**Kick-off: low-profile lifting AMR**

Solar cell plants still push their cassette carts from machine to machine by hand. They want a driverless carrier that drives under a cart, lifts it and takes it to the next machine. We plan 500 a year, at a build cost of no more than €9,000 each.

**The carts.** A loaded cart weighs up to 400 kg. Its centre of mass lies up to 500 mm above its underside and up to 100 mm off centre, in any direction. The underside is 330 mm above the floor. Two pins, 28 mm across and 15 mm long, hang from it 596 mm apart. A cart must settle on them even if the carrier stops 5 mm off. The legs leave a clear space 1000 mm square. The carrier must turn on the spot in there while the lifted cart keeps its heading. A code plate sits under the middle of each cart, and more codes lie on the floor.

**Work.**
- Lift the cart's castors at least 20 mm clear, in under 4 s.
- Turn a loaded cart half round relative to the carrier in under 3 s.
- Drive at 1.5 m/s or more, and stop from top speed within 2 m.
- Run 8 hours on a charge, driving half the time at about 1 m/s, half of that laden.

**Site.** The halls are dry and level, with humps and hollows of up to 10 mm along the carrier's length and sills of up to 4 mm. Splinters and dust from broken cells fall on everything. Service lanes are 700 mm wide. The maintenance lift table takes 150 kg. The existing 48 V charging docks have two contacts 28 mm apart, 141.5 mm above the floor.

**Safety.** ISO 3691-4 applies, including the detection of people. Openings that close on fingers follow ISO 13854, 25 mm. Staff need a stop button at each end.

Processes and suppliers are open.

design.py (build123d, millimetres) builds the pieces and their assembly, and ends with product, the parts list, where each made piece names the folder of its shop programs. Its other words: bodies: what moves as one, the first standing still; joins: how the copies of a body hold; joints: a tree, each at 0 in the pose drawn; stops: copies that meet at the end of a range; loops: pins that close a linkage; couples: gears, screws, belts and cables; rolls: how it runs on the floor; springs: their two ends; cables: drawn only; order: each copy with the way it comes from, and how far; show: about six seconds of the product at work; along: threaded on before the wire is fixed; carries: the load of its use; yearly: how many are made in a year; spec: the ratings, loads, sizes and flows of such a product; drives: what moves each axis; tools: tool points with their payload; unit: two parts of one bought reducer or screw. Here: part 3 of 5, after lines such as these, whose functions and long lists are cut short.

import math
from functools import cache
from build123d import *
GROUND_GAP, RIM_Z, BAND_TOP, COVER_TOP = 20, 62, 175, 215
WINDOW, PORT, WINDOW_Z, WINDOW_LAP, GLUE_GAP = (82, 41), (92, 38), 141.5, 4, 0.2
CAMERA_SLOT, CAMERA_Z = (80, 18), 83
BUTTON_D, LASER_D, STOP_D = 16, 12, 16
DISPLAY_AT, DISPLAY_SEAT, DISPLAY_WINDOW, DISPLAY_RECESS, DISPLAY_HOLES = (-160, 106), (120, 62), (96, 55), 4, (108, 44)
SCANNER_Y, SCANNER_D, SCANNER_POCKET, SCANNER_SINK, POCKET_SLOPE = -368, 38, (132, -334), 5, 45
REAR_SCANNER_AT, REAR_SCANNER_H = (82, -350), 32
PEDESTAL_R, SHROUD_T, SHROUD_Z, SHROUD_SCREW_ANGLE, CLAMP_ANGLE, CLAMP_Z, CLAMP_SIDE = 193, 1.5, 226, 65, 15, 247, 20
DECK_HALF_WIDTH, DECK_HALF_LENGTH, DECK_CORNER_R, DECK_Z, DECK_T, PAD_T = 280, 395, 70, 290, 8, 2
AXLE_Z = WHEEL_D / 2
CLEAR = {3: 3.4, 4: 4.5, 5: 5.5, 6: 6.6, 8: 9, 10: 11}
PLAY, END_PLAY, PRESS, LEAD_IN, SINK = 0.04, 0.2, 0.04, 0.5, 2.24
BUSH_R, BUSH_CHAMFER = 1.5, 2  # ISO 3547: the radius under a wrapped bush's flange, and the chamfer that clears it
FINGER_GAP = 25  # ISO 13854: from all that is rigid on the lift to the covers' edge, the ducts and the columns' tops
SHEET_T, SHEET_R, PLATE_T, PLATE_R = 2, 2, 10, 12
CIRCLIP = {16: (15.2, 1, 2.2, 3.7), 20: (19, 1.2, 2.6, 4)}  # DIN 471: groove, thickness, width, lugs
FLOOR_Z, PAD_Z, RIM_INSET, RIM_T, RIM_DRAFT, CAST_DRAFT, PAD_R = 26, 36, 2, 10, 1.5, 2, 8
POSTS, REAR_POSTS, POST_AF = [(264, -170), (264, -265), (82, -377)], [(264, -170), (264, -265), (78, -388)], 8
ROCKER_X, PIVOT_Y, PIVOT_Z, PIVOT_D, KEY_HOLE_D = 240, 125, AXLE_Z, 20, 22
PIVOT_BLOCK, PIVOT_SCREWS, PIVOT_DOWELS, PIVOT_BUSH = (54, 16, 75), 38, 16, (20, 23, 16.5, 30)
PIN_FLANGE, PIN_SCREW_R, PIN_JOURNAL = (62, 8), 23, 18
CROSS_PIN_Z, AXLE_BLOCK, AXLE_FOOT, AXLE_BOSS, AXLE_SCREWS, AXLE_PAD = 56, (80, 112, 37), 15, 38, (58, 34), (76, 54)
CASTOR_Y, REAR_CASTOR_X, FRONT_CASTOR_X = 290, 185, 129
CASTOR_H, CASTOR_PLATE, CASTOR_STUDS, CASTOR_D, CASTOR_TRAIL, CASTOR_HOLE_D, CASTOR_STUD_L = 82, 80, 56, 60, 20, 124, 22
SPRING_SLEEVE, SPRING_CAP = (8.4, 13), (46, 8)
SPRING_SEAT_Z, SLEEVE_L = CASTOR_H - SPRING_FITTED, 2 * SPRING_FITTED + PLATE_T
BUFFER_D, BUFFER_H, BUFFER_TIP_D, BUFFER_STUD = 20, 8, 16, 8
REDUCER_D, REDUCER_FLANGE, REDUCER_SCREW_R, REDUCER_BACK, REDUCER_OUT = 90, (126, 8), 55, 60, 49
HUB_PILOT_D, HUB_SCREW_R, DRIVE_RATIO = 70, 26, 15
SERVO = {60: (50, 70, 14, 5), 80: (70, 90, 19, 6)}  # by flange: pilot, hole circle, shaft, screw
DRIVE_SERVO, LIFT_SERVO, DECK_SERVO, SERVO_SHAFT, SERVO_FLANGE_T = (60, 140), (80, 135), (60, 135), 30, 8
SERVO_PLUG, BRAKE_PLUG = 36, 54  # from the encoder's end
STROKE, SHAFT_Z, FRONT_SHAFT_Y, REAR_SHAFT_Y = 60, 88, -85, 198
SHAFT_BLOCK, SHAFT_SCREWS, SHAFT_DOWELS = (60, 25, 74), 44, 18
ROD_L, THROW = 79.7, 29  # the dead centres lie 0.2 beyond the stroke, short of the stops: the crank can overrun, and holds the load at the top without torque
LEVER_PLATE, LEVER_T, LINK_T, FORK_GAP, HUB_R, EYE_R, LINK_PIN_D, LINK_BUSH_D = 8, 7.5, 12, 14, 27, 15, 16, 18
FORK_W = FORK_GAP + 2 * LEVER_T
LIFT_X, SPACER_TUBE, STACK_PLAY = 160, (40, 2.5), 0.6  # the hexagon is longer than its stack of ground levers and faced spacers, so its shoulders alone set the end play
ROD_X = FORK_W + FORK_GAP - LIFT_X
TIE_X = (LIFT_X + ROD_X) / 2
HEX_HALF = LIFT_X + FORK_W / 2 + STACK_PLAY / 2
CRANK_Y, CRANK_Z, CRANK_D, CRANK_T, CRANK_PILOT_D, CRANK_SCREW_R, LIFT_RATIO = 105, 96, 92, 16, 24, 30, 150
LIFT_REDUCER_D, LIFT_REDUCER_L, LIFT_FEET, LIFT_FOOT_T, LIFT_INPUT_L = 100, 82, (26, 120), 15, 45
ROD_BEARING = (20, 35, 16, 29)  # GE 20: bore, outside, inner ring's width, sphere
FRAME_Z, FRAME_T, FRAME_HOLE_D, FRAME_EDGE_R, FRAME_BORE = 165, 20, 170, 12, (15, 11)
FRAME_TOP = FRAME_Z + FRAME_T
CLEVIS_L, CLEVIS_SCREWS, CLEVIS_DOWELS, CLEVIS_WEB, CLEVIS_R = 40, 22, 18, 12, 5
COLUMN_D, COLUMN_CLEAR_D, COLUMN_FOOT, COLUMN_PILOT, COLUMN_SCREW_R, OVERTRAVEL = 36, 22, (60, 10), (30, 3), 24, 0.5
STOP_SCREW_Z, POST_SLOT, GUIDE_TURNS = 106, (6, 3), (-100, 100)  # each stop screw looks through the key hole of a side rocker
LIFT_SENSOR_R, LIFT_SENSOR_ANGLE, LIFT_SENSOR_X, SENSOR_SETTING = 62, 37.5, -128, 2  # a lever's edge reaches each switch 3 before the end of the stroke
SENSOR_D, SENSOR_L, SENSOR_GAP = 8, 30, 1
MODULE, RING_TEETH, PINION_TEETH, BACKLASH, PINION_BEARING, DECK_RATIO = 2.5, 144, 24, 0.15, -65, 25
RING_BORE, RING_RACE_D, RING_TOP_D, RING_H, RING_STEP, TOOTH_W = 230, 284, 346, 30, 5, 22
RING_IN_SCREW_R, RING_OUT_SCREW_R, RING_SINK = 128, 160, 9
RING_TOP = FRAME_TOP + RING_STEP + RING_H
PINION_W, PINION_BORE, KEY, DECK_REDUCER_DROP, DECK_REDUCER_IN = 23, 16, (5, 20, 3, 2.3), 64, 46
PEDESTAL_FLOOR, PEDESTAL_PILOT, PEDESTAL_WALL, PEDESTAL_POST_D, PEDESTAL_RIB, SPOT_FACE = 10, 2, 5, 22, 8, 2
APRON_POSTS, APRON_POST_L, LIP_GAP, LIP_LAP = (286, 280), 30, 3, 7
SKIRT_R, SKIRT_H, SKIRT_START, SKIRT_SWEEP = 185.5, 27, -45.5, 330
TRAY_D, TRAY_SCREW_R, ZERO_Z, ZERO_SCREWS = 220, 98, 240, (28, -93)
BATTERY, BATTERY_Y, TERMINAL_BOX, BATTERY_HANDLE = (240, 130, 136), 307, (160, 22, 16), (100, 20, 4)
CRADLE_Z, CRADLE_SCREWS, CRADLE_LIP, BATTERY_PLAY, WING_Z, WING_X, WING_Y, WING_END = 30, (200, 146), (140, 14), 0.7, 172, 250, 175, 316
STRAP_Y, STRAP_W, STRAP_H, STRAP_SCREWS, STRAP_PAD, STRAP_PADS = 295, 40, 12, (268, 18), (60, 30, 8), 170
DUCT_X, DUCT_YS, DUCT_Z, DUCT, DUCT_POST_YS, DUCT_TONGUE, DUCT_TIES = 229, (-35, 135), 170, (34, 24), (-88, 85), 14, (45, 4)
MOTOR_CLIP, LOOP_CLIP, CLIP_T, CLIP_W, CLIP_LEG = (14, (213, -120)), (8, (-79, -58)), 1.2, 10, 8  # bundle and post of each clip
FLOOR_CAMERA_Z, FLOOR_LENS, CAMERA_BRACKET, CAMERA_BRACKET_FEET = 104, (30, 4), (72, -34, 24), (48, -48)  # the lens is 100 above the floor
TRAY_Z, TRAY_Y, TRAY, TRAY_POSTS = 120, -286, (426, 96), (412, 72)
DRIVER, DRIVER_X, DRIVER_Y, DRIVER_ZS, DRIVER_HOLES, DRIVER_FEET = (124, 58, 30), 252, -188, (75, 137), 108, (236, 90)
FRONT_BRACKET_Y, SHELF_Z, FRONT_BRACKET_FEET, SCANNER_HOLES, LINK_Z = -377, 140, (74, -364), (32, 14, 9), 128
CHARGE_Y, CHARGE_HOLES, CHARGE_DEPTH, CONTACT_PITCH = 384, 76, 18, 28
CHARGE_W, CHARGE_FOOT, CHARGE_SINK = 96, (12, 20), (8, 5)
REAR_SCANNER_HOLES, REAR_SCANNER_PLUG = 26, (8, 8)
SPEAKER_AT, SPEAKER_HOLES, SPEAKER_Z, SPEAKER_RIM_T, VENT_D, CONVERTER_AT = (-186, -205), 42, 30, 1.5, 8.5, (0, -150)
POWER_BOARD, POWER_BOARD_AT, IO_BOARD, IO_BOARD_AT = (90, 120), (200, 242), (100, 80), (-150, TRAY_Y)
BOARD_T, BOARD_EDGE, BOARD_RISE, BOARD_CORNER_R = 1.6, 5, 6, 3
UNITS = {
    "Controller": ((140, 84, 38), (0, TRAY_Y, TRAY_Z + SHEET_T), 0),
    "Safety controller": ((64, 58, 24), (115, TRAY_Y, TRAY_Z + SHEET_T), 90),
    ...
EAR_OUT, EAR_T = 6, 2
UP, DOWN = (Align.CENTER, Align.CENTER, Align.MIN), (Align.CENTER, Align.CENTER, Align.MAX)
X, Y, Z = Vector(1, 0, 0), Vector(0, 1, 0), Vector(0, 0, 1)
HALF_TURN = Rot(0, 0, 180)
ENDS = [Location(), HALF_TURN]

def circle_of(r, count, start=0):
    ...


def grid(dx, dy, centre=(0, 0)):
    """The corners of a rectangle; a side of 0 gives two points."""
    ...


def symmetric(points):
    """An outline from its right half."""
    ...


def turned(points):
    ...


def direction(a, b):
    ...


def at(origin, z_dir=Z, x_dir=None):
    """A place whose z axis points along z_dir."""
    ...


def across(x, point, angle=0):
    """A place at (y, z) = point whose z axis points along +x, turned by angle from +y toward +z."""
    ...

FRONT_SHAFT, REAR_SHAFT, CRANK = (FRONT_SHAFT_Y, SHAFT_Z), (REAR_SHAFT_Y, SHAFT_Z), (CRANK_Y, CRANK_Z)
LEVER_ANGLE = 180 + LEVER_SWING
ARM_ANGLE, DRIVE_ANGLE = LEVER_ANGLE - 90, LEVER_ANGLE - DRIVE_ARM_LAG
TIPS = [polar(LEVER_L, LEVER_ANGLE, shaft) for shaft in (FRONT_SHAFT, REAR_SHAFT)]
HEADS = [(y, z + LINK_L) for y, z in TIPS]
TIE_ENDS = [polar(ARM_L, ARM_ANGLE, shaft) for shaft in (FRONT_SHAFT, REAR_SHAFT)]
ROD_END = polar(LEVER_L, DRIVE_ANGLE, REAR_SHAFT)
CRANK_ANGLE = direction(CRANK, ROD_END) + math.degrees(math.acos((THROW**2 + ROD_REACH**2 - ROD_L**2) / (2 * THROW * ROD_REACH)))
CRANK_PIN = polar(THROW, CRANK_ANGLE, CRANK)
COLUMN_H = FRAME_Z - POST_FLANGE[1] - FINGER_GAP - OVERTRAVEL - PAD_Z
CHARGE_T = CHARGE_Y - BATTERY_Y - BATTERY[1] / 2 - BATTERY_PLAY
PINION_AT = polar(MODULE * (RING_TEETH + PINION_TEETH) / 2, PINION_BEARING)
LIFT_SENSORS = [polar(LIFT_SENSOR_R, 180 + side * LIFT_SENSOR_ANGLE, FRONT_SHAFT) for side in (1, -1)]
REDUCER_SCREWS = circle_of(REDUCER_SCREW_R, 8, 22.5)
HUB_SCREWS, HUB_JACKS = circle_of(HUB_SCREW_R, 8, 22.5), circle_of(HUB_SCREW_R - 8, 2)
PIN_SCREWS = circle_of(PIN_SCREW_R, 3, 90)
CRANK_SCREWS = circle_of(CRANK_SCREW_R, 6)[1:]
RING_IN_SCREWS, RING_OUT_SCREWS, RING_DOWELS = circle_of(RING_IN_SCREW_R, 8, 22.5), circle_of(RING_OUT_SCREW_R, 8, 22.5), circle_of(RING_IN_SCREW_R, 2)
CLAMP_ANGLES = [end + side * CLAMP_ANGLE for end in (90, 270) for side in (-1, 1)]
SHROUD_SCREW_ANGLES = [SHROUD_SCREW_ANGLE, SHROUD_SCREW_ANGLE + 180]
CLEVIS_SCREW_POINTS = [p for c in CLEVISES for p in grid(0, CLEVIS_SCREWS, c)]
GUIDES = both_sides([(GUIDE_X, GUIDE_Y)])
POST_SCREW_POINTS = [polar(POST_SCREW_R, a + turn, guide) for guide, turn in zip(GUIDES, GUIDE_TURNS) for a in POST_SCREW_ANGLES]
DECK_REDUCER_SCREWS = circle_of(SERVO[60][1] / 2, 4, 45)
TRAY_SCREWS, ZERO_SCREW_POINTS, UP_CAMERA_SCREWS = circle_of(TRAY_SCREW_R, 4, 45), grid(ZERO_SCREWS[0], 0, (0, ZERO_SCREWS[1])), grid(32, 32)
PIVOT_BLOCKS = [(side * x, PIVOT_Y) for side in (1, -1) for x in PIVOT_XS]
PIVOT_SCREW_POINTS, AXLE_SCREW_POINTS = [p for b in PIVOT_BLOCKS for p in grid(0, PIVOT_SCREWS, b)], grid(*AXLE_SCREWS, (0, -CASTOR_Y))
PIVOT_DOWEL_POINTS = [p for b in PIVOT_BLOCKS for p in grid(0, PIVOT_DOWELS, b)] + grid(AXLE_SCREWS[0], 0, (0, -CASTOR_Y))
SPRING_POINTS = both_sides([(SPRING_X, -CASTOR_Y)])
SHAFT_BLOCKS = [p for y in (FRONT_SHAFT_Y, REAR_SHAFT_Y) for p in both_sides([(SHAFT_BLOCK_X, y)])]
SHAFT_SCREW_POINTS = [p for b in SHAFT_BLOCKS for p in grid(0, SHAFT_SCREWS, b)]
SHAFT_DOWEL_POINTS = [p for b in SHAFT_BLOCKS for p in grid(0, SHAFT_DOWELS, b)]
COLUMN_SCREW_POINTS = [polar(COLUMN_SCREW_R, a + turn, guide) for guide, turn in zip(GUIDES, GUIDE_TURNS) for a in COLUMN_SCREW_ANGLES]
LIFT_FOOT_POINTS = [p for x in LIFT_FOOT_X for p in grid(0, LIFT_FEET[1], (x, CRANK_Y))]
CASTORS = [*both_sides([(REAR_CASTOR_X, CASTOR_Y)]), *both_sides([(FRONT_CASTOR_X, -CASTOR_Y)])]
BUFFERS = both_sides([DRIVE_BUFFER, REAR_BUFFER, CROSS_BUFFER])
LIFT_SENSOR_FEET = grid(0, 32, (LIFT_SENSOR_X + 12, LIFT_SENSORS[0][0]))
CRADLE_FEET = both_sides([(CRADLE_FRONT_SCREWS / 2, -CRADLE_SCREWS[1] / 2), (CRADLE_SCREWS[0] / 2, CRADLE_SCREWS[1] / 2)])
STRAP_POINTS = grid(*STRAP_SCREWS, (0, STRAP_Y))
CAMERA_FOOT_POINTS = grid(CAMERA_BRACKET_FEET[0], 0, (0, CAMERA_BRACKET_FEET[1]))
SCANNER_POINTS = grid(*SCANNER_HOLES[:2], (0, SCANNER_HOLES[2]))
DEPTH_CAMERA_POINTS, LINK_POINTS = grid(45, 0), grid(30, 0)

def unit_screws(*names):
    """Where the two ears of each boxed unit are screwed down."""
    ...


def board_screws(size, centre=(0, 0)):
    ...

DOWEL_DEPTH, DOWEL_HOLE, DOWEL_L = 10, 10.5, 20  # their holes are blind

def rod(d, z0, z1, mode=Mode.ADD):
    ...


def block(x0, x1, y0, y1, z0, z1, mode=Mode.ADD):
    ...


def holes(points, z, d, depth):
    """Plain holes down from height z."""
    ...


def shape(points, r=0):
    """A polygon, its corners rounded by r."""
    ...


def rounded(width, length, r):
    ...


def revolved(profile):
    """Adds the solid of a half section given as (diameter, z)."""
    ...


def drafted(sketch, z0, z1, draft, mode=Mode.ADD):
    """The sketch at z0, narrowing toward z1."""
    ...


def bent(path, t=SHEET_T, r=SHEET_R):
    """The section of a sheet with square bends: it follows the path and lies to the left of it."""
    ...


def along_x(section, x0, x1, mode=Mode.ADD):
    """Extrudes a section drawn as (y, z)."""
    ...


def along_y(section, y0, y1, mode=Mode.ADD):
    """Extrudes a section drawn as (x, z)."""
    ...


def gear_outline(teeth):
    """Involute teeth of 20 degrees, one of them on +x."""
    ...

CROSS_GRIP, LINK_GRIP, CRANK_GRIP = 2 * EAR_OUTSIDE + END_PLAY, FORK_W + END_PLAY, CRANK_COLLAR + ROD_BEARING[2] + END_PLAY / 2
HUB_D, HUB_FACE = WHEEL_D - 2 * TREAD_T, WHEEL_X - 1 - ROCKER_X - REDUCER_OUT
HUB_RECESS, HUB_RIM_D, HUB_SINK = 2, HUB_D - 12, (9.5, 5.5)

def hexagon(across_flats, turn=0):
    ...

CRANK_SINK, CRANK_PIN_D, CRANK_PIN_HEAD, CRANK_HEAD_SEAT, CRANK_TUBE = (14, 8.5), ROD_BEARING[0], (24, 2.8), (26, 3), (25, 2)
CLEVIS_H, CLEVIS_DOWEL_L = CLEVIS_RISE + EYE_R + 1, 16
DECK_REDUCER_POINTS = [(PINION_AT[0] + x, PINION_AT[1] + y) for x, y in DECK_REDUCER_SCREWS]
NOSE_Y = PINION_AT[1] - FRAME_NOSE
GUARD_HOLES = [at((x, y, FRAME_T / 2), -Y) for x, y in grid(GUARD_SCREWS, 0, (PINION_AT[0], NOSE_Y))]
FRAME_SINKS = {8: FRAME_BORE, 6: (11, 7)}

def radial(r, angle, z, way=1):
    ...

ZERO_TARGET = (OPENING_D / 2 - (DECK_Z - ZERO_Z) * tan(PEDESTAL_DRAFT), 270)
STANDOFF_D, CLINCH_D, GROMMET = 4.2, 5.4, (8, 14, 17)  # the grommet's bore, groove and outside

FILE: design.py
DRIVER_POINTS = [p for z in DRIVER_ZS for p in grid(DRIVER_HOLES, 0, (0, z - PAD_Z))]


def through_upright(points, y, d):
    """Holes, given as (x, z), through a sheet that stands between y and y + SHEET_T."""
    with Locations(*[at((x, y, z), -Y) for x, z in points]):
        holes([(0, 0)], 0, d, SHEET_T)


def angle_bracket(width, foot, height):
    """Adds an angle: its upright stands at y = 0 and its foot points to +y."""
    along_x(bent([(0, height), (0, 0), (foot, 0)]), -width / 2, width / 2)


@cache
def make_driver_bracket():
    with BuildPart() as bracket:
        angle_bracket(DRIVER[0] + 4, DRIVER_X + SHEET_T - DRIVER_FEET[0] + 10, DRIVER_ZS[1] + DRIVER[1] / 2 - PAD_Z)
        holes(grid(DRIVER_FEET[1], 0, (0, DRIVER_X + SHEET_T - DRIVER_FEET[0])), SHEET_T, CLEAR[5], SHEET_T)
        through_upright(DRIVER_POINTS, 0, CLEAR[4])
    return bracket.part


LIFT_SENSOR_MIDDLE = LIFT_SENSORS[0][0]


@cache
def make_limit_bracket():
    """Each switch is set in an upright slot."""
    width = SENSOR_D + 0.5
    with BuildPart() as bracket:
        angle_bracket(50, 22, FRAME_Z - FINGER_GAP - 1 - PAD_Z)
        holes([(LIFT_SENSOR_MIDDLE - y, x - LIFT_SENSOR_X) for x, y in LIFT_SENSOR_FEET], SHEET_T, CLEAR[5], SHEET_T)
        for _, z in LIFT_SENSORS:
            along_y(Pos(0, z - PAD_Z) * rounded(width, width + 2 * SENSOR_SETTING, width / 2), 0, SHEET_T, Mode.SUBTRACT)
    return bracket.part


ZERO_BRACKET_Y, TRAY_TOP = ZERO_SCREWS[1] - 13, FRAME_TOP + SHEET_T


@cache
def make_zero_bracket():
    with BuildPart() as bracket:
        angle_bracket(ZERO_SCREWS[0] + 16, 22, ZERO_Z + 12 - TRAY_TOP)
        holes(grid(ZERO_SCREWS[0], 0, (0, ZERO_SCREWS[1] - ZERO_BRACKET_Y)), SHEET_T, CLEAR[5], SHEET_T)
        through_upright([(0, ZERO_Z - TRAY_TOP)], 0, SENSOR_D + 0.5)
    return bracket.part


CHARGE_H = WINDOW_Z + PORT[1] / 2 + 2.5 - PAD_Z


@cache
def make_charge_bracket():
    """A solid pillar between socket and battery: the wheels' whole thrust against the dock, 1000 N, bends it with 45 MPa. The socket lies on y = 0."""
    foot, step = CHARGE_FOOT
    with BuildPart() as bracket:
        along_x(shape([(-CHARGE_T, 0), (foot, 0), (foot, step), (0, step), (0, CHARGE_H), (-CHARGE_T, CHARGE_H)]), -CHARGE_W / 2, CHARGE_W / 2)
        holes(grid(CHARGE_HOLES, 0, (0, foot / 2)), step, CLEAR[6], step)
        with Locations(at((0, -CHARGE_T, WINDOW_Z - PAD_Z), -Y, X)):
            holes(grid(CHARGE_HOLES, 0), 0, CLEAR[4], CHARGE_T)
            holes(grid(CHARGE_HOLES, 0), 0, *CHARGE_SINK)
    return bracket.part


@cache
def make_camera_bracket():
    """A Z that holds the floor camera over the pan's window, between the wheel motors."""
    (width, upright, end), shelf = CAMERA_BRACKET, FLOOR_CAMERA_Z - PAD_Z
    with BuildPart() as bracket:
        along_x(bent([(CAMERA_BRACKET_FEET[1] - 8, 0), (upright, 0), (upright, shelf - SHEET_T), (end, shelf - SHEET_T)]), -width / 2, width / 2)
        holes(CAMERA_FOOT_POINTS, SHEET_T, CLEAR[5], SHEET_T)
        holes([(0, 0)], shelf, FLOOR_LENS[0] + 2, SHEET_T)
        holes(unit_screws("Floor camera"), shelf, CLINCH_D, SHEET_T)
    return bracket.part


@cache
def make_cable_duct():
    """A trough that keeps the harness out of the lift and the ring's teeth. Its walls have holes for ties; a tongue reaches under the cover's step to the front post."""
    half, height = DUCT[0] / 2, DUCT[1]
    with BuildPart() as duct:
        along_y(bent([(-half, height), (-half, 0), (half, 0), (half, height)]), *DUCT_YS)
        extrude(Pos(0, (DUCT_POST_YS[0] + DUCT_YS[0]) / 2) * rounded(DUCT_TONGUE, DUCT_YS[0] - DUCT_POST_YS[0] + DUCT_TONGUE, 3), SHEET_T)
        holes([(0, y) for y in DUCT_POST_YS], SHEET_T, CLEAR[4], SHEET_T)
        with Locations(across(half, (sum(DUCT_YS) / 2, height - 7))), GridLocations(DUCT_TIES[0], 0, DUCT_TIES[1], 1):
            holes([(0, 0)], 0, CLEAR[5], DUCT[0])
    return duct.part


@cache
def make_scanner_bracket():
    """An upright for the depth camera and the data link, on two feet, with a shelf for the scanner."""
    reach, shelf, half = FRONT_BRACKET_FEET[1] - FRONT_BRACKET_Y, SHELF_Z - PAD_Z, FRONT_BRACKET_FEET[0] / 2
    knee = SHEET_T + SHEET_R
    with BuildPart() as bracket:
        along_y(shape(symmetric([(half - 9, knee), (half + 9, knee), (half + 9, CAMERA_Z - PAD_Z + 14), (24, LINK_Z - PAD_Z - 6), (24, shelf - knee)])), 0, SHEET_T)
        for side in (-1, 1):
            along_x(bent([(0, knee + 4), (0, 0), (reach + 8, 0)]), side * half - 9, side * half + 9)
        along_x(bent([(SCANNER_Y - FRONT_BRACKET_Y + 22, shelf), (0, shelf), (0, shelf - knee - 4)]), -24, 24)
        holes(grid(2 * half, 0, (0, reach)), SHEET_T, CLEAR[5], SHEET_T)
        holes([(x, y + SCANNER_Y - FRONT_BRACKET_Y) for x, y in SCANNER_POINTS], shelf, CLEAR[3], SHEET_T)
        through_upright([(x, CAMERA_Z - PAD_Z) for x, _ in DEPTH_CAMERA_POINTS] + [(x, LINK_Z - PAD_Z) for x, _ in LINK_POINTS], 0, CLEAR[3])
    return bracket.part


TRAY_UNIT_POINTS = [(x, y - TRAY_Y) for x, y in unit_screws("Controller", "Safety controller", "Network switch")]
IO_STANDOFFS, POWER_STANDOFFS = board_screws(IO_BOARD, IO_BOARD_AT), board_screws(POWER_BOARD, POWER_BOARD_AT)


@cache
def make_control_tray():
    half = TRAY[1] / 2 + SHEET_T + SHEET_R
    with BuildPart() as tray:
        along_x(bent([(half, -10), (half, SHEET_T), (-half, SHEET_T), (-half, -10)]), -TRAY[0] / 2, TRAY[0] / 2)
        holes(grid(*TRAY_POSTS), SHEET_T, CLEAR[4], SHEET_T)
        holes(TRAY_UNIT_POINTS, SHEET_T, CLINCH_D, SHEET_T)
        holes([(x, y - TRAY_Y) for x, y in IO_STANDOFFS], SHEET_T, STANDOFF_D, SHEET_T)
    return tray.part


CRADLE_HALF = BATTERY[0] / 2 + BATTERY_PLAY + SHEET_T
WING_NUTS = [(x, y - BATTERY_Y) for x, y in unit_screws("Router", "Contactor") + STRAP_POINTS]


@cache
def make_battery_cradle():
    """A trough for the battery with a shelf on each side. Its lip stops the pack at the front, as the charge bracket does at the rear."""
    top, half, root = WING_Z - CRADLE_Z, BATTERY[1] / 2, CRADLE_HALF + SHEET_R + 2
    front, nose, end, lip = 4 - half, WING_Y - BATTERY_Y, WING_END - BATTERY_Y, -half - BATTERY_PLAY - SHEET_T
    wing = [(root, front), (root + 18, front), (root + 18, nose), (WING_X, nose), (WING_X, end - 18), (WING_X - 14, end), (root, end)]
    with BuildPart() as cradle:
        along_y(bent([(-root, top), (-CRADLE_HALF, top), (-CRADLE_HALF, 0), (CRADLE_HALF, 0), (CRADLE_HALF, top), (root, top)]), front, end)
        block(8 - CRADLE_HALF, CRADLE_HALF - 8, end, half - 1, 0, SHEET_T)
        along_x(bent([(lip, CRADLE_LIP[1]), (lip, 0), (front, 0)]), -CRADLE_LIP[0] / 2, CRADLE_LIP[0] / 2)
        for side in (-1, 1):
            extrude(Pos(0, 0, top) * shape([(side * x, y) for x, y in wing]), SHEET_T)
        for x, y in CRADLE_FEET:
            extrude(Pos(x, y / 2) * rounded(22, abs(y) + 14, 5), SHEET_T)
        holes(CRADLE_FEET, SHEET_T, CLEAR[5], SHEET_T)
        holes(WING_NUTS, top + SHEET_T, CLINCH_D, SHEET_T)
        holes([(x, y - BATTERY_Y) for x, y in POWER_STANDOFFS], top + SHEET_T, STANDOFF_D, SHEET_T)
    return cradle.part


@cache
def make_battery_strap():
    """A channel from shelf to shelf."""
    half, tip = STRAP_W / 2, STRAP_SCREWS[0] / 2 + 8
    with BuildPart() as strap:
        along_x(bent([(-half, STRAP_H), (-half, 0), (half, 0), (half, STRAP_H)]), -tip, tip)
        holes(grid(*STRAP_SCREWS), SHEET_T, CLEAR[4], SHEET_T)
    return strap.part


TRAY_CABLE_HOLE = (-14, -52)


@cache
def make_camera_tray():
    with BuildPart() as tray:
        rod(TRAY_D, 0, SHEET_T)
        holes([(0, 0)], SHEET_T, 24, SHEET_T)
        holes([TRAY_CABLE_HOLE], SHEET_T, GROMMET[1], SHEET_T)
        for points, d in ((TRAY_SCREWS, 4), (ZERO_SCREW_POINTS, 5), (UP_CAMERA_SCREWS, 3)):
            holes(points, SHEET_T, CLEAR[d], SHEET_T)
    return tray.part


def board(size):
    with BuildPart() as bare:
        extrude(rounded(*size, BOARD_CORNER_R), BOARD_T)
        holes(board_screws(size), BOARD_T, 3.2, BOARD_T)
    return bare.part


@cache
def make_power_board():
    return board(POWER_BOARD)


@cache
def make_io_board():
    return board(IO_BOARD)


# ---------------------------------------------------------------- Bought drives and bearings
AIR = 0.05  # between the parts of one bought unit
DRIVE_INPUT, LIFT_INPUT, DECK_INPUT = at((0, 0, -REDUCER_BACK), -Z, X), at((0, 0, 0), -Z, X), at((-DECK_REDUCER_IN, 0, -DECK_REDUCER_DROP), -X, Z)


def servo_screws(frame):
    return circle_of(SERVO[frame][1] / 2, 4, 45)


@cache
def make_servo_case(frame, length):
    """Flange face at z = 0. Its plug lies on the +x side and takes the cable from either way along y."""
    pilot, _, shaft, screw = SERVO[frame]
    with BuildPart() as case:
        extrude(rounded(frame, frame, 4), -SERVO_FLANGE_T)
        extrude(Pos(0, 0, -SERVO_FLANGE_T) * shape(circle_of((frame - 1) / 2 / math.cos(math.radians(22.5)), 8, 22.5), 3), 30 - length)
        rod(frame - 4, 22 - length, -length)  # encoder cover
        chamfer(case.edges().group_by(Axis.Z)[0], 3)
        rod(pilot, 0, 3)
        block(frame / 2 - 1, frame / 2 + 14, -11, 11, SERVO_PLUG - 10 - length, SERVO_PLUG + 10 - length)
        if (frame, length) == DRIVE_SERVO:  # a wheel's brake has a plug of its own
            block(frame / 2 - 1, frame / 2 + 11, -11, 11, BRAKE_PLUG - 4 - length, BRAKE_PLUG + 4 - length)
        holes(servo_screws(frame), 0, CLEAR[screw], SERVO_FLANGE_T)
        rod(shaft + 2 * AIR, 3, 12 - length, Mode.SUBTRACT)
        rod(frame / 2 + 1, -20 + AIR, 50 - length - AIR, Mode.SUBTRACT)
    return case.part


@cache
def make_servo_rotor(frame, length):
    with BuildPart() as rotor:
        rod(SERVO[frame][2], SERVO_SHAFT, 13 - length)
        chamfer(rotor.edges().group_by(Axis.Z)[-1], LEAD_IN)
        rod(frame / 2, -20, 50 - length)
        block(0, SERVO[frame][2] / 2 + 2, -KEY[0] / 2, KEY[0] / 2, 7, SERVO_SHAFT - 2)  # its key
    return rotor.part


def servo_seat(frame, depth):
    """Cuts the pilot, threads and room for the input sleeve into a face at z = 0 that looks up."""
    pilot, _, shaft, screw = SERVO[frame]
    holes([(0, 0)], 0, pilot + 2 * AIR, 3.5)
    holes([(0, 0)], 0, shaft + 12 + 2 * AIR, depth)
    holes(servo_screws(frame), 0, screw, 14)


@cache
def make_input_sleeve(frame, length):
    """A reducer's keyed input, which takes the motor's shaft; z = 0 is the motor's flange."""
    with BuildPart() as sleeve:
        rod(SERVO[frame][2] + 12, 5, length - AIR)
        rod(SERVO[frame][2], 5, SERVO_SHAFT, Mode.SUBTRACT)
        block(0, SERVO[frame][2] / 2 + KEY[3], -KEY[0] / 2, KEY[0] / 2, 5, SERVO_SHAFT, Mode.SUBTRACT)
    return sleeve.part


@cache
def make_drive_reducer():
    """Its flange lies on the rocker at z = 0."""
    with BuildPart() as case:
        rod(REDUCER_D, 16 - REDUCER_BACK, REDUCER_OUT - 7)
        chamfer(case.edges().group_by(Axis.Z)[-1], 1)
        rod(REDUCER_FLANGE[0], 0, -REDUCER_FLANGE[1])
        extrude(Pos(0, 0, -REDUCER_BACK) * rounded(62, 62, 4), 16)
        holes(REDUCER_SCREWS, 0, CLEAR[8], REDUCER_FLANGE[1])
        rod(60 + 2 * AIR, -AIR, REDUCER_OUT, Mode.SUBTRACT)
        with Locations(DRIVE_INPUT):
            servo_seat(60, REDUCER_BACK)
    return case.part


@cache
def make_drive_output():
    with BuildPart() as output:
        rod(60, 0, REDUCER_OUT)
        rod(HUB_PILOT_D - PLAY, REDUCER_OUT - 7 + AIR, REDUCER_OUT)
        holes(HUB_SCREWS, REDUCER_OUT, 5, 14)
    return output.part


@cache
def make_lift_reducer():
    """Input face at z = 0, output toward +z, foot toward -x."""
    foot = PAD_Z - CRANK_Z
    with BuildPart() as case:
        rod(LIFT_REDUCER_D, 0, LIFT_REDUCER_L - 4)
        block(foot, foot + LIFT_FOOT_T, -LIFT_FEET[1] / 2 - 10, LIFT_FEET[1] / 2 + 10, 0, LIFT_REDUCER_L - 4)
        block(foot, 0, -40, 40, 0, LIFT_REDUCER_L - 4)
        with Locations(*[at((foot + LIFT_FOOT_T, y - CRANK_Y, -x), X) for x, y in LIFT_FOOT_POINTS]):
            holes([(0, 0)], 0, CLEAR[10], LIFT_FOOT_T)
        rod(76 + 2 * AIR, LIFT_INPUT_L - AIR, LIFT_REDUCER_L, Mode.SUBTRACT)
        with Locations(LIFT_INPUT):
            servo_seat(80, LIFT_INPUT_L)
    return case.part


@cache
def make_lift_output():
    with BuildPart() as output:
        rod(76, LIFT_INPUT_L, LIFT_REDUCER_L)
        rod(CRANK_PILOT_D - PLAY, LIFT_REDUCER_L, LIFT_REDUCER_L + 6)
        holes(CRANK_SCREWS, LIFT_REDUCER_L, 8, 18)
    return output.part


@cache
def make_deck_reducer():
    """Right-angle planetary reducer: its flange lies under the lift frame at z = 0, its input looks to -x."""
    with BuildPart() as case:
        extrude(rounded(62, 62, 4), -14)
        rod(SERVO[60][0] - PLAY, 0, 5)
        rod(58, 0, -DECK_REDUCER_DROP)
        along_x(Pos(0, -DECK_REDUCER_DROP) * rounded(62, 62, 4), -DECK_REDUCER_IN, 31)
        holes(DECK_REDUCER_SCREWS, 0, 6, 14)
        rod(20 + 2 * AIR, 5, 13 - DECK_REDUCER_DROP, Mode.SUBTRACT)
        with Locations(DECK_INPUT):
            servo_seat(60, DECK_REDUCER_IN + 5)
    return case.part


PINION_SEAT = FRAME_T + RING_STEP
SHAFT_END = PINION_SEAT + PINION_W - 1
KEY_Z = (PINION_SEAT + SHAFT_END) / 2


@cache
def make_deck_output():
    with BuildPart() as shaft:
        rod(20, 13 + AIR - DECK_REDUCER_DROP, PINION_SEAT)
        rod(PINION_BORE - PLAY / 2, PINION_SEAT, SHAFT_END)
        along_x(Pos(0, KEY_Z) * rounded(KEY[0], KEY[1], KEY[0] / 2), PINION_BORE / 2 - KEY[2], PINION_BORE, Mode.SUBTRACT)
        holes([(0, 0)], SHAFT_END, 5, 13)
    return shaft.part


@cache
def make_key():
    with BuildPart() as key:
        extrude(rounded(KEY[1], KEY[0], KEY[0] / 2), KEY[0])
    return key.part


@cache
def make_ring_inner():
    with BuildPart() as ring:
        revolved([(RING_BORE, 0), (RING_RACE_D - 2 * AIR, 0), (RING_RACE_D - 2 * AIR, 12), (RING_RACE_D + 6, 16), (RING_RACE_D + 6, 19), (RING_RACE_D - 2 * AIR, 23), (RING_RACE_D - 2 * AIR, RING_H), (RING_BORE, RING_H)])
        holes(RING_IN_SCREWS, RING_H, CLEAR[8], RING_H)
        holes(RING_IN_SCREWS, RING_H, 14, RING_SINK)
        holes(RING_DOWELS, 12, 8, 12)
    return ring.part


@cache
def make_ring_outer():
    with BuildPart() as ring:
        extrude(gear_outline(RING_TEETH), TOOTH_W)
        rod(RING_TOP_D, TOOTH_W, RING_H)
        revolve(Plane.XZ * shape([(d / 2, z - RING_STEP) for d, z in [(0, 0), (RING_RACE_D, 0), (RING_RACE_D, 12 - AIR), (RING_RACE_D + 6.1, 16 - AIR), (RING_RACE_D + 6.1, 19 + AIR), (RING_RACE_D, 23 + AIR), (RING_RACE_D, 40), (0, 40)]]), Axis.Z, mode=Mode.SUBTRACT)
        holes(RING_OUT_SCREWS, RING_H, 8, 20)
    return ring.part


@cache
def make_rod_bearing_inner():
    bore, _, width, sphere = ROD_BEARING
    with BuildPart() as ring:
        Sphere(sphere / 2)
        rod(sphere, -width / 2, width / 2, Mode.INTERSECT)
        rod(bore, -width, width, Mode.SUBTRACT)
    return ring.part


@cache
def make_rod_bearing_outer():
    with BuildPart() as ring:
        Cylinder(ROD_BEARING[1] / 2, LINK_T)
        Sphere(ROD_BEARING[3] / 2 + AIR, mode=Mode.SUBTRACT)
    return ring.part


@cache
def make_bush(bore, outside, length, flange):
    """A composite bush; it goes down from z = 0, and its flange, if it has one, lies above."""
    wall = (outside - bore) / 2 * bool(flange)
    with BuildPart() as bush:
        rod(outside, wall - length, wall)
        if flange:
            rod(flange, 0, wall)
            fillet(bush.edges().filter_by(GeomType.CIRCLE).group_by(Axis.Z)[1].sort_by(SortBy.RADIUS)[0], BUSH_R)
        rod(bore, -length, wall + 1, Mode.SUBTRACT)
    return bush.part

@cache
def make_castor_plate():
    with BuildPart() as plate:
        extrude(rounded(CASTOR_PLATE - 4, CASTOR_PLATE - 4, 8), -5)
        rod(64, -5, -14)
        rod(16, -14, -18)
        rod(24, -18, -20)
        with Locations(*grid(CASTOR_STUDS, CASTOR_STUDS)):
            rod(8, 0, CASTOR_STUD_L)
    return plate.part


CASTOR_AXLE = (CASTOR_TRAIL, CASTOR_D / 2 - CASTOR_H)


@cache
def make_castor_fork():
    with BuildPart() as fork:
        rod(62, -14 - AIR, -21)
        along_x(shape([(-24, -20), (28, -20), (CASTOR_TRAIL + 12, CASTOR_AXLE[1] - 10), (CASTOR_TRAIL - 10, CASTOR_AXLE[1] - 10)], 3), -7 + AIR, 7 - AIR)
        with Locations(across(0, CASTOR_AXLE)):
            rod(12, -27, 27)
            for side in (-1, 1):
                rod(20, side * (24 + AIR), side * 27)
        rod(16 + 2 * AIR, -14, -18, Mode.SUBTRACT)
        rod(24 + 2 * AIR, -18 + AIR, -20 - AIR, Mode.SUBTRACT)
    return fork.part


@cache
def make_castor_wheel():
    with BuildPart() as wheel:
        rod(CASTOR_D, 0, 20)
        fillet(wheel.edges().filter_by(GeomType.CIRCLE), 5)
        rod(12 + 2 * AIR, 0, 20, Mode.SUBTRACT)
        rod(40, 17, 20, Mode.SUBTRACT)
    return wheel.part


@cache
def make_buffer_stud():
    with BuildPart() as stud:
        rod(BUFFER_D, 0, 2)
        rod(6, 0, -BUFFER_STUD)
    return stud.part


@cache
def make_buffer():
    with BuildPart() as buffer:
        revolved([(0, 2), (BUFFER_D, 2), (BUFFER_TIP_D, BUFFER_H), (0, BUFFER_H)])
    return buffer.part


# ---------------------------------------------------------------- Bought electrics
PLUG = 6  # how far a plug stands out of its unit


@cache
def make_unit(name):
    """A box on a plate with two screw ears; its keyed plugs stand on its top or sides."""
    length, width, height = UNITS[name][0]
    with BuildPart() as unit:
        extrude(rounded(length, width, 3), height)
        chamfer(unit.edges().group_by(Axis.Z)[-1], 1)
        extrude(rounded(length + 4 * EAR_OUT - 2, 16, 3), EAR_T)
        holes(grid(length + 2 * EAR_OUT, 0), EAR_T, CLEAR[4], EAR_T)
        if name == "Controller":
            with Locations((0, -7, height)), GridLocations(10, 0, 12, 1):
                Box(5, width - 26, 8, mode=Mode.SUBTRACT)  # cooling fins
        if name == "Floor camera":
            rod(FLOOR_LENS[0], 0, -FLOOR_LENS[1])  # lens and ring light
        for x, y, z, way in PLUGS[name]:
            with Locations(at((x, y, z), way, Z if way != Z else X)):
                Box(10, 12, PLUG, align=UP)
    return unit.part


def on_top(name, points):
    return [(x, y, UNITS[name][0][2], Z) for x, y in points]


def on_sides(name, xs, side):
    _, width, height = UNITS[name][0]
    return [(x, side * width / 2, height / 2, Y * side) for x in xs]


PLUGS = {
    "Controller": on_top("Controller", [(x, 32) for x in (-54, -32, -11, 11, 32, 54)]) + on_sides("Controller", (-48, 48), -1),
    "Safety controller": on_top("Safety controller", [(x, y) for y in (-21, -7, 7, 21) for x in (-24, -8, 8, 24)]),
    "Network switch": on_top("Network switch", [(x, y) for y in (-13, 13) for x in (-20, 0, 20)]),
    "Router": on_sides("Router", (-28,), -1),
    "Contactor": on_sides("Contactor", (-14, 14), -1) + [(-UNITS["Contactor"][0][0] / 2, y, 12, -X) for y in (-13, 13)],  # out, in, coil, mirror contact
    "Converter": on_top("Converter", [(24, -18), (24, 18)]),
    "Brake resistor": on_sides("Brake resistor", (-36,), -1),
    "Floor camera": on_sides("Floor camera", (10,), -1),
}
DRIVER_PLUGS = (-48, -30, 24, 42, -12, 6)  # CAN, CAN, supply, motor, safety, brake resistor


@cache
def make_driver():
    """Its heat sink lies on the bracket at z = 0; its plugs stand on its face."""
    with BuildPart() as driver:
        extrude(rounded(*DRIVER[:2], 2), DRIVER[2] - PLUG)
        with Locations(*[(x, 0, DRIVER[2] - PLUG) for x in DRIVER_PLUGS]):
            Box(14, 20, PLUG, align=UP)
        holes(grid(DRIVER_HOLES, 0), 9, 4, 9)
    return driver.part


TERMINAL_Y, TERMINAL_Z = (TERMINAL_BOX[1] - BATTERY[1]) / 2 + 5, BATTERY[2] + TERMINAL_BOX[2] / 2
BATTERY_PLUGS = [  # drives, logic, CAN, wake, charging
    *[(side * TERMINAL_BOX[0] / 2, TERMINAL_Y, TERMINAL_Z, X * side) for side in (-1, 1)],
    *[(x, TERMINAL_Y - TERMINAL_BOX[1] / 2, TERMINAL_Z, -Y) for x in (-64, -38)],
    (-62, BATTERY[1] / 2 + 5, BATTERY[2] - 16, -Z),
]


@cache
def make_battery():
    with BuildPart() as pack:
        Box(*BATTERY, align=UP)
        fillet(pack.edges(), 4)
        with Locations((0, TERMINAL_Y, BATTERY[2])):
            Box(*TERMINAL_BOX, align=UP)
        with Locations((0, 0, BATTERY[2])):
            Box(*BATTERY_HANDLE, align=UP)  # its lifting strap, laid flat
        with Locations(*[at(point, way, Y if way == -Z else Z) for *point, way in BATTERY_PLUGS]):
            Box(12, 20, PLUG, align=UP)
    return pack.part


@cache
def make_strap_pad():
    """The strap squeezes it by 2 onto the battery; pack, cradle and foam together stray by 1.8 at most."""
    with BuildPart() as pad:
        Box(*STRAP_PAD, align=DOWN)
    return pad.part


CHARGE_PLUG = (-12, PORT[1] / 2 + 2, CHARGE_DEPTH / 2 - 1, Y)


@cache
def make_charge_socket():
    """A funnel with two contacts; its back lies on the bracket at z = 0."""
    with BuildPart() as socket:
        extrude(rounded(PORT[0] + 4, PORT[1] + 4, 4), CHARGE_DEPTH)
        drafted(rounded(PORT[0] - 2, PORT[1] - 2, 9), CHARGE_DEPTH, CHARGE_DEPTH / 2, 40, Mode.SUBTRACT)
        with Locations(at(CHARGE_PLUG[:3], Y)):
            rod(14, 0, PLUG)  # its lead leaves downward
        holes(grid(CHARGE_HOLES, 0), 7, 4, 7)
    return socket.part


@cache
def make_charge_contact():
    with BuildPart() as contact:
        rod(11, 0, 5)
        fillet(contact.edges().group_by(Axis.Z)[-1], 2)
    return contact.part


@cache
def make_scanner():
    with BuildPart() as scanner:
        extrude(rounded(44, 44, 5), BAND_TOP - SCANNER_SINK - 1 - SHELF_Z)
        rod(SCANNER_D, 0, COVER_TOP - 6 - SHELF_Z)
        chamfer(scanner.edges().group_by(Axis.Z)[-1], 2)
        block(22, 22 + PLUG, -6, 6, 6, 16)
        block(-22, -22 - PLUG, -6, 6, 6, 16)
        holes(SCANNER_POINTS, 8, 3, 8)
    return scanner.part


@cache
def make_rear_scanner():
    """Stands on the rear cover's shelf at z = 0; its plug reaches through it."""
    side, depth = REAR_SCANNER_PLUG
    with BuildPart() as scanner:
        rod(SCANNER_D, 0, REAR_SCANNER_H)
        chamfer(scanner.edges().group_by(Axis.Z)[-1], 2)
        Box(side, side, depth, align=DOWN)
        holes(grid(REAR_SCANNER_HOLES, 0), 7, 3, 7)
    return scanner.part


def sensor_bar(length, height, depth, points, lenses):
    """A sensor that is screwed on from behind at z = 0 and looks along +z."""
    with BuildPart() as sensor:
        extrude(rounded(length, height, height / 3), depth)
        holes([(x, 0) for x in lenses], depth, height * 0.4, 1)
        block(length / 2 - 2, length / 2 + PLUG, -4, 4, 3, 13)
        holes(points, 8, 3, 8)
    return sensor.part


@cache
def make_depth_camera():
    return sensor_bar(88, 25, 25, DEPTH_CAMERA_POINTS, (-28, -10, 12, 28))


@cache
def make_data_link():
    return sensor_bar(56, 16, 22, LINK_POINTS, (-12, 12))


@cache
def make_up_camera():
    with BuildPart() as camera:
        extrude(rounded(42, 42, 4), -18)
        rod(22, 0, 12)
        holes([(0, 0)], 12, 16, 2)
        block(-21, -21 - PLUG, -6, 6, -4, -14)
        holes(UP_CAMERA_SCREWS, 0, 3, 8)
    return camera.part


@cache
def make_display():
    """Its glass lies against the back of the rear panel's recess at z = 0."""
    with BuildPart() as display:
        extrude(rounded(DISPLAY_SEAT[0] - 2, DISPLAY_SEAT[1] - 2, 3), -12)
        block(10, 30, -5, 5, -12, -12 - PLUG)
        holes(grid(*DISPLAY_HOLES), 0, 3, 8)
    return display.part


@cache
def make_speaker():
    """Faces down, on z = 0."""
    with BuildPart() as speaker:
        extrude(rounded(52, 52, 5), SPEAKER_RIM_T)
        revolved([(0, SPEAKER_RIM_T), (48, SPEAKER_RIM_T), (40, 18), (40, 32), (0, 32)])
        revolve(Plane.XZ * shape([(0, 0), (22, 0), (8, 10), (0, 10)]), Axis.Z, mode=Mode.SUBTRACT)
        block(-6, 6, 18, 26, 12, 20)
        holes(grid(SPEAKER_HOLES, SPEAKER_HOLES), SPEAKER_RIM_T, CLEAR[3], SPEAKER_RIM_T)
    return speaker.part


@cache
def make_proximity_switch():
    with BuildPart() as switch:
        rod(SENSOR_D, 0, -SENSOR_L)
        chamfer(switch.edges().filter_by(GeomType.CIRCLE), LEAD_IN)
    return switch.part


@cache
def make_grommet():
    bore, groove, outside = GROMMET
    with BuildPart() as grommet:
        revolved([(bore, -2), (groove, -2), (outside, 0), (groove, 0), (groove, SHEET_T), (outside, SHEET_T), (outside - 1, SHEET_T + 2), (bore, SHEET_T + 2)])
    return grommet.part


@cache
def make_clip(d):
    """A P-clip, shut round its cable: its screw stands at the origin, and its loop lies toward -x, about y."""
    reach, r = d / 2 + CLIP_LEG, d / 2 + CLIP_T
    with BuildPart() as clip:
        with BuildSketch(Plane.XZ):
            with Locations((-reach, 0)):
                Rectangle(reach + CLIP_W / 2, 2 * CLIP_T, align=Align.MIN)
            with Locations((-reach, r)):
                Circle(r)
                Circle(d / 2, mode=Mode.SUBTRACT)
        extrude(amount=CLIP_W / 2, both=True)
        holes([(0, 0)], 2 * CLIP_T, CLEAR[4], 2 * CLIP_T)
    return clip.part


STOP_PLATE = (45, 0.6)


@cache
def make_stop_plate():
    with BuildPart() as plate:
        rod(STOP_PLATE[0], 0, STOP_PLATE[1])
        rod(STOP_D + 0.2, 0, STOP_PLATE[1], Mode.SUBTRACT)
    return plate.part


@cache
def make_stop_body():
    with BuildPart() as body:
        revolved([(0, -28), (15, -28), (15, -10), (STOP_D, -10), (STOP_D, 0), (20, 0), (20, 5), (0, 5)])
    return body.part


@cache
def make_stop_head():
    with BuildPart() as head:
        rod(30, 11, 23)
        fillet(head.edges().group_by(Axis.Z)[-1], 7)
        rod(13, 5, 11)
    return head.part


def panel_body(d, head, depth):
    with BuildPart() as body:
        revolved([(0, -depth), (d - 2, -depth), (d - 2, -15), (d, -15), (d, 0), (head, 0), (head, 1.2), (head - 1.6, 2), (0, 2)])
    return body.part


@cache
def make_button_body():
    return panel_body(BUTTON_D, 18, 26)


@cache
def make_laser_body():
    return panel_body(LASER_D, 14, 32)


@cache
def make_release_socket():
    """Its sprung lid is shut."""
    return panel_body(BUTTON_D, 18, 26)


@cache
def make_cap(d):
    with BuildPart() as cap:
        rod(d, 2, 3)
        chamfer(cap.edges().group_by(Axis.Z)[-1], 0.4)
    return cap.part


# ---------------------------------------------------------------- Standard parts
SOCKET_HEAD = {3: (5.5, 2.5), 4: (7, 3), 5: (8.5, 4), 6: (10, 5), 8: (13, 6), 10: (16, 8)}


@cache
def make_screw(standard, d, length):
    """Its head bears on z = 0 and its shank points to -z."""
    head, key = SOCKET_HEAD[d]
    tip = [(0, -length), (0.8 * d, -length), (d, 0.1 * d - length)]
    top, rest = {
        "ISO4762": (d, [(d, 0), (head, 0), (head, 0.9 * d), (head - 0.2 * d, d)]),
        "ISO7380": (0.55 * d, [(d, 0), (1.9 * d, 0), (1.9 * d, 0.08 * d), (1.72 * d, 0.22 * d), (1.3 * d, 0.42 * d), (0.8 * d, 0.55 * d)]),
        "ISO10642": (0, [(d, (1 - SINK) * d / 2), (SINK * d, 0)]),
        "ISO4026": (0, [(d, 0)]),
    }[standard]
    with BuildPart() as screw:
        revolved([*tip, *rest, (0, top)])
        extrude(Pos(0, 0, top) * hexagon(key if standard == "ISO4762" else 0.6 * d if standard != "ISO4026" else d / 2), -0.45 * d, mode=Mode.SUBTRACT)
    return screw.part


@cache
def make_nut(d, across_flats, height, collar=0):
    with BuildPart() as nut:
        extrude(hexagon(across_flats), height)
        if collar:
            rod(across_flats - 1, height, height + collar)
        rod(d, 0, height + collar, Mode.SUBTRACT)
    return nut.part


@cache
def make_clinch_nut():
    """M4; its body stands on z = 0 and its shank goes down into the sheet."""
    with BuildPart() as nut:
        revolved([(4, -0.9), (CLINCH_D, -0.9), (CLINCH_D, 0), (7.9, 0), (7.9, 2), (4, 2)])
    return nut.part


@cache
def make_ring(bore, outside, thickness):
    with BuildPart() as ring:
        rod(outside, 0, thickness)
        rod(bore, 0, thickness, Mode.SUBTRACT)
    return ring.part


@cache
def make_dowel(d, length=DOWEL_L):
    with BuildPart() as dowel:
        revolved([(0, 0), (0.8 * d, 0), (d, 0.1 * d), (d, length - 0.1 * d), (0.8 * d, length), (0, length)])
    return dowel.part


@cache
def make_circlip(d):
    groove, thick, width, lugs = CIRCLIP[d]
    with BuildPart() as ring:
        with BuildSketch():
            with Locations((0, 0.2 * width)):
                Circle(groove / 2 + 0.8 * width)
            with Locations((-3.5, -groove / 2 - 0.3 * lugs), (3.5, -groove / 2 - 0.3 * lugs)):
                Circle(0.55 * lugs)
                Circle(0.2 * lugs, mode=Mode.SUBTRACT)
            Circle(groove / 2, mode=Mode.SUBTRACT)
            Rectangle(3.3, d, align=(Align.CENTER, Align.MAX), mode=Mode.SUBTRACT)
        extrude(amount=thick)
    return ring.part


@cache
def make_post(length):
    """A hexagon standoff with an M4 stud below and an M4 thread above."""
    with BuildPart() as post:
        extrude(hexagon(POST_AF), length)
        rod(4, 0, -8)
        holes([(0, 0)], length, 4, 14)
    return post.part


# ---------------------------------------------------------------- Where each copy stands
def on(places, points, z=0, way=1):
    """Points of each place, at height z; with way -1, upside down."""
    return [place * at((*p, z), Z * way, X) for place in places for p in points]


def level(points, z):
    return on([Location()], points, z)


def lifted(places, z, way=1):
    return on(places, [(0, 0)], z, way)


def both_ends(places, length):
    """The two ends of something that lies about each place along z, looking out."""
    return [end for place in places for way in (-1, 1) for end in lifted([place], way * length / 2, way)]


def fork(x, shaft, angle):
    return [across(x + start, shaft, angle) for start in (-FORK_W / 2, FORK_GAP / 2)]


SIDES, HERE = (1, -1), [Location()]  # left, right
AT = {name: HERE for name in ("Pan", "Front band", "Front cover", "Front panel", "Window", "Left light", "Right light", "Left LED tape", "Right LED tape")}
AT |= {name: [HALF_TURN] for name in ("Rear band", "Rear cover", "Rear panel")}
AT |= {name: ENDS for name in ("Wheel arch", "Bumper channel", "Bumper")}

# Suspension and drive units
AXLES = [at((s * ROCKER_X, 0, AXLE_Z), X * s, Z) for s in SIDES]
AT["Side rocker"] = [across(x, (0, AXLE_Z)) for x in (ROCKER_X, -ROCKER_X - PLATE_T)]
AT["Rocker foot"] = [Pos(s * REAR_CASTOR_X, CASTOR_Y, CASTOR_H) * turn for s, turn in zip(SIDES, ENDS)]
AT["Cross rocker"] = level([(0, -CASTOR_Y)], CASTOR_H)
AT["Pivot block"] = [Pos(x, y, PAD_Z) * Rot(0, 0, math.copysign(90, x * (abs(x) - ROCKER_X))) for x, y in PIVOT_BLOCKS]
AT["Axle block"], AT["Cross pin"] = level([(0, -CASTOR_Y)], PAD_Z), [at((0, -CASTOR_Y, CROSS_PIN_Z), Y)]
AT["Pivot bush"] = [place * at((0, PIVOT_BLOCK[1] / 2, PIVOT_Z - PAD_Z), Y) for place in AT["Pivot block"]] + both_ends(AT["Cross pin"], AXLE_BLOCK[1])
AT["Pivot screw"], AT["Axle screw"] = level(PIVOT_SCREW_POINTS, PAD_Z + PIVOT_BLOCK[2]), level(AXLE_SCREW_POINTS, PAD_Z + AXLE_FOOT)
AT["Pivot dowel"] = level(PIVOT_DOWEL_POINTS, PAD_Z - DOWEL_DEPTH)
AT["Rocker pin"] = [at((s * ROCKER_X, PIVOT_Y, PIVOT_Z), X * s, Y * s) for s in SIDES]
AT["Rocker pin screw"] = on(AT["Rocker pin"], PIN_SCREWS, -PIN_FLANGE[1], -1)
AT["Pivot circlip"] = both_ends(AT["Cross pin"], CROSS_GRIP)
AT["Spring sleeve"], AT["Rubber spring"] = level(SPRING_POINTS, SPRING_SEAT_Z), level(SPRING_POINTS, SPRING_SEAT_Z) + level(SPRING_POINTS, CASTOR_H + PLATE_T)
AT["Spring cap"] = lifted(AT["Spring sleeve"], SLEEVE_L)
AT["Spring screw"] = lifted(AT["Spring cap"], SPRING_CAP[1])
AT["Buffer stud"] = AT["Buffer"] = [Pos(p) for p in BUFFERS]
AT["Castor plate"] = AT["Castor fork"] = level(turned([(x, -y) for x, y in CASTORS]), CASTOR_H)
AT["Castor wheel"] = both_ends([place * across(0, CASTOR_AXLE) for place in AT["Castor fork"]], 14)
AT["Castor nut"] = on(AT["Castor plate"], grid(CASTOR_STUDS, CASTOR_STUDS), PLATE_T)
AT["Drive reducer"] = AT["Drive output"] = AXLES
AT["Reducer screw"] = on(AXLES, REDUCER_SCREWS, -REDUCER_FLANGE[1], -1)
AT["Drive motor"] = AT["Drive rotor"] = AT["Drive input"] = lifted(AXLES, -REDUCER_BACK)
AT["Drive motor screw"] = on(AT["Drive motor"], servo_screws(DRIVE_SERVO[0]), -SERVO_FLANGE_T, -1)
AT["Wheel hub"] = AT["Tread"] = lifted(AXLES, REDUCER_OUT)
AT["Wheel screw"] = on(AT["Wheel hub"], HUB_SCREWS, HUB_FACE - HUB_SINK[1])

# Lift; linkage copies count from the front right
SHAFTS, LINK_XS = (FRONT_SHAFT, REAR_SHAFT), (-LIFT_X, LIFT_X)
ROD_ANGLE = direction(CRANK_PIN, ROD_END)
LINK_JOINTS = [*[(x, p) for p in TIPS for x in LINK_XS], *[(x, p) for p in HEADS for x in LINK_XS], *[(TIE_X, p) for p in TIE_ENDS], (ROD_X, ROD_END)]
AT["Lift shaft"] = [across(0, shaft, LEVER_ANGLE) for shaft in SHAFTS]
AT["Lever"] = [place for shaft in SHAFTS for x in LINK_XS for place in fork(x, shaft, LEVER_ANGLE)]
AT["Drive lever"] = fork(ROD_X, REAR_SHAFT, DRIVE_ANGLE)
AT["Tie arm"] = [place for shaft in SHAFTS for place in fork(TIE_X, shaft, ARM_ANGLE)]
AT["Fork spacer"] = [across(x - FORK_GAP / 2, shaft) for shaft in SHAFTS for x in (-LIFT_X, TIE_X, LIFT_X)] + [across(x - FORK_GAP / 2, REAR_SHAFT) for x in (ROD_X, (ROD_X - LIFT_X) / 2)]
AT["Short spacer"] = [across(x + FORK_W / 2, shaft) for x, shaft in ((TIE_X, FRONT_SHAFT), (TIE_X, REAR_SHAFT), (ROD_X, REAR_SHAFT))]
AT["Long spacer"] = [across(FORK_W / 2 - LIFT_X, FRONT_SHAFT)]
AT["Thrust washer"] = both_ends(AT["Lift shaft"], 2 * HEX_HALF)
AT["Shaft block"] = [Pos(x, y, PAD_Z) * Rot(0, 0, math.copysign(90, x)) for x, y in SHAFT_BLOCKS]
AT["Shaft bush"] = [place * at((0, SHAFT_BLOCK[1] / 2, SHAFT_Z - PAD_Z), Y) for place in AT["Shaft block"]]
AT["Shaft block screw"] = level(SHAFT_SCREW_POINTS, PAD_Z + SHAFT_BLOCK[2])
AT["Shaft block dowel"] = level(SHAFT_DOWEL_POINTS, PAD_Z - DOWEL_DEPTH)
AT["Lift link"] = [across(x - LINK_T / 2, p, 90) for x, p in LINK_JOINTS[:4]]
AT["Tie rod"] = [across(TIE_X - LINK_T / 2, TIE_ENDS[0])]
AT["Connecting rod"] = [across(ROD_X - LINK_T / 2, CRANK_PIN, ROD_ANGLE)]
AT["Link pin"] = [across(x, p) for x, p in LINK_JOINTS]
AT["Link bush"] = lifted(AT["Link pin"], LINK_T / 2)
AT["Link circlip"] = both_ends(AT["Link pin"], LINK_GRIP)
AT["Clevis"] = level([(x, y) for x, (y, _) in LINK_JOINTS[4:8]], FRAME_Z)
AT["Clevis screw"] = level(CLEVIS_SCREW_POINTS, FRAME_TOP - FRAME_BORE[1])
AT["Clevis dowel"] = on(AT["Clevis"], grid(CLEVIS_DOWELS, 0), -CLEVIS_DOWEL_L / 2)
AT["Lift reducer"] = AT["Lift motor"] = AT["Lift rotor"] = AT["Lift input"] = [at((0, *CRANK), -X, Z)]
AT["Lift motor screw"] = on(AT["Lift motor"], servo_screws(LIFT_SERVO[0]), -SERVO_FLANGE_T, -1)
AT["Lift reducer screw"] = level(LIFT_FOOT_POINTS, PAD_Z + LIFT_FOOT_T)
AT["Lift output"] = lifted([across(0, CRANK, CRANK_ANGLE)], 0, -1)
AT["Crank"] = lifted(AT["Lift output"], LIFT_REDUCER_L)
AT["Crank screw"] = on(AT["Crank"], CRANK_SCREWS, CRANK_T - CRANK_SINK[1])
AT["Crank pin"] = AT["Crank spacer"] = on(AT["Crank"], [(THROW, 0)], CRANK_T)
AT["Rod bearing inner"] = AT["Rod bearing outer"] = [across(ROD_X, CRANK_PIN)]
AT["Crank circlip"] = lifted(AT["Crank pin"], CRANK_GRIP)
AT["Guide column"] = [Pos(*p, PAD_Z) * Rot(0, 0, turn) for p, turn in zip(GUIDES, GUIDE_TURNS)]
AT["Guide bush"] = lifted(AT["Guide column"], COLUMN_H)
AT["Column screw"] = level(COLUMN_SCREW_POINTS, PAD_Z + COLUMN_FOOT[1])
AT["Stop screw"] = [place * at((0, LEAD_IN - COLUMN_D / 2, STOP_SCREW_Z - PAD_Z), -Y) for place in AT["Guide column"]]
AT["Guide post"] = lifted(AT["Guide column"], FRAME_Z - PAD_Z)
AT["Guide post screw"] = level(POST_SCREW_POINTS, FRAME_TOP - FRAME_SINKS[6][1])
AT["Lift frame"] = lifted(HERE, FRAME_Z)

# Turntable and deck
AT["Ring inner"], AT["Ring outer"] = lifted(HERE, FRAME_TOP), lifted(HERE, FRAME_TOP + RING_STEP)
AT["Ring dowel"] = level(RING_DOWELS, FRAME_TOP - DOWEL_DEPTH)
AT["Ring screw"] = on(AT["Ring inner"], RING_IN_SCREWS, RING_H - RING_SINK)
AT["Deck reducer"] = level([PINION_AT], FRAME_Z)
AT["Deck reducer screw"] = level(DECK_REDUCER_POINTS, FRAME_TOP - FRAME_SINKS[6][1])
AT["Deck motor"] = AT["Deck rotor"] = AT["Deck input"] = [AT["Deck reducer"][0] * at((-DECK_REDUCER_IN, 0, -DECK_REDUCER_DROP), X, Z)]
AT["Deck motor screw"] = on(AT["Deck motor"], servo_screws(DECK_SERVO[0]), -SERVO_FLANGE_T, -1)
AT["Deck output"] = [AT["Deck reducer"][0] * Rot(0, 0, PINION_BEARING + 180 / PINION_TEETH)]
AT["Key"] = [AT["Deck output"][0] * at((PINION_BORE / 2 - KEY[2], 0, KEY_Z), X, Z)]
AT["Pinion"] = lifted(AT["Deck output"], PINION_SEAT)
AT["End washer"] = lifted(AT["Pinion"], PINION_W)
AT["Pinion screw"] = lifted(AT["End washer"], SHEET_T)
AT["Pinion guard"] = [at((PINION_AT[0], NOSE_Y - SHEET_T, FRAME_TOP), Y, -X)]

AT["Guard screw"] = lifted([Pos(0, 0, FRAME_Z) * p for p in GUARD_HOLES], SHEET_T)
AT["Apron post"], AT["Apron"] = level(grid(*APRON_POSTS), FRAME_TOP), lifted(HERE, FRAME_TOP + APRON_POST_L)
AT["Apron screw"] = on(AT["Apron"], grid(*APRON_POSTS), SHROUD_T)
AT["Apron lip"], AT["Apron skirt"] = lifted(AT["Apron"], -PAD_T), lifted(AT["Apron"], -SKIRT_H)
AT["Pedestal"] = lifted(HERE, RING_TOP)
AT["Pedestal screw"] = on(AT["Pedestal"], RING_OUT_SCREWS, PEDESTAL_FLOOR - SPOT_FACE)
AT["Zero target"] = [radial(ZERO_TARGET[0] - 0.3, ZERO_TARGET[1], ZERO_Z, -1)]
AT["Shroud"] = lifted(ENDS, SHROUD_Z)
AT["Clamp plate"] = [radial(PEDESTAL_R + SHROUD_T, a, CLAMP_Z) for a in CLAMP_ANGLES]
AT["Clamp screw"] = lifted(AT["Clamp plate"], SHEET_T)
AT["Shroud screw"] = [radial(PEDESTAL_R + SHROUD_T, a, CLAMP_Z) for a in SHROUD_SCREW_ANGLES]
AT["Deck"], AT["Pad"] = lifted(HERE, DECK_Z), lifted(HERE, DECK_Z + DECK_T)
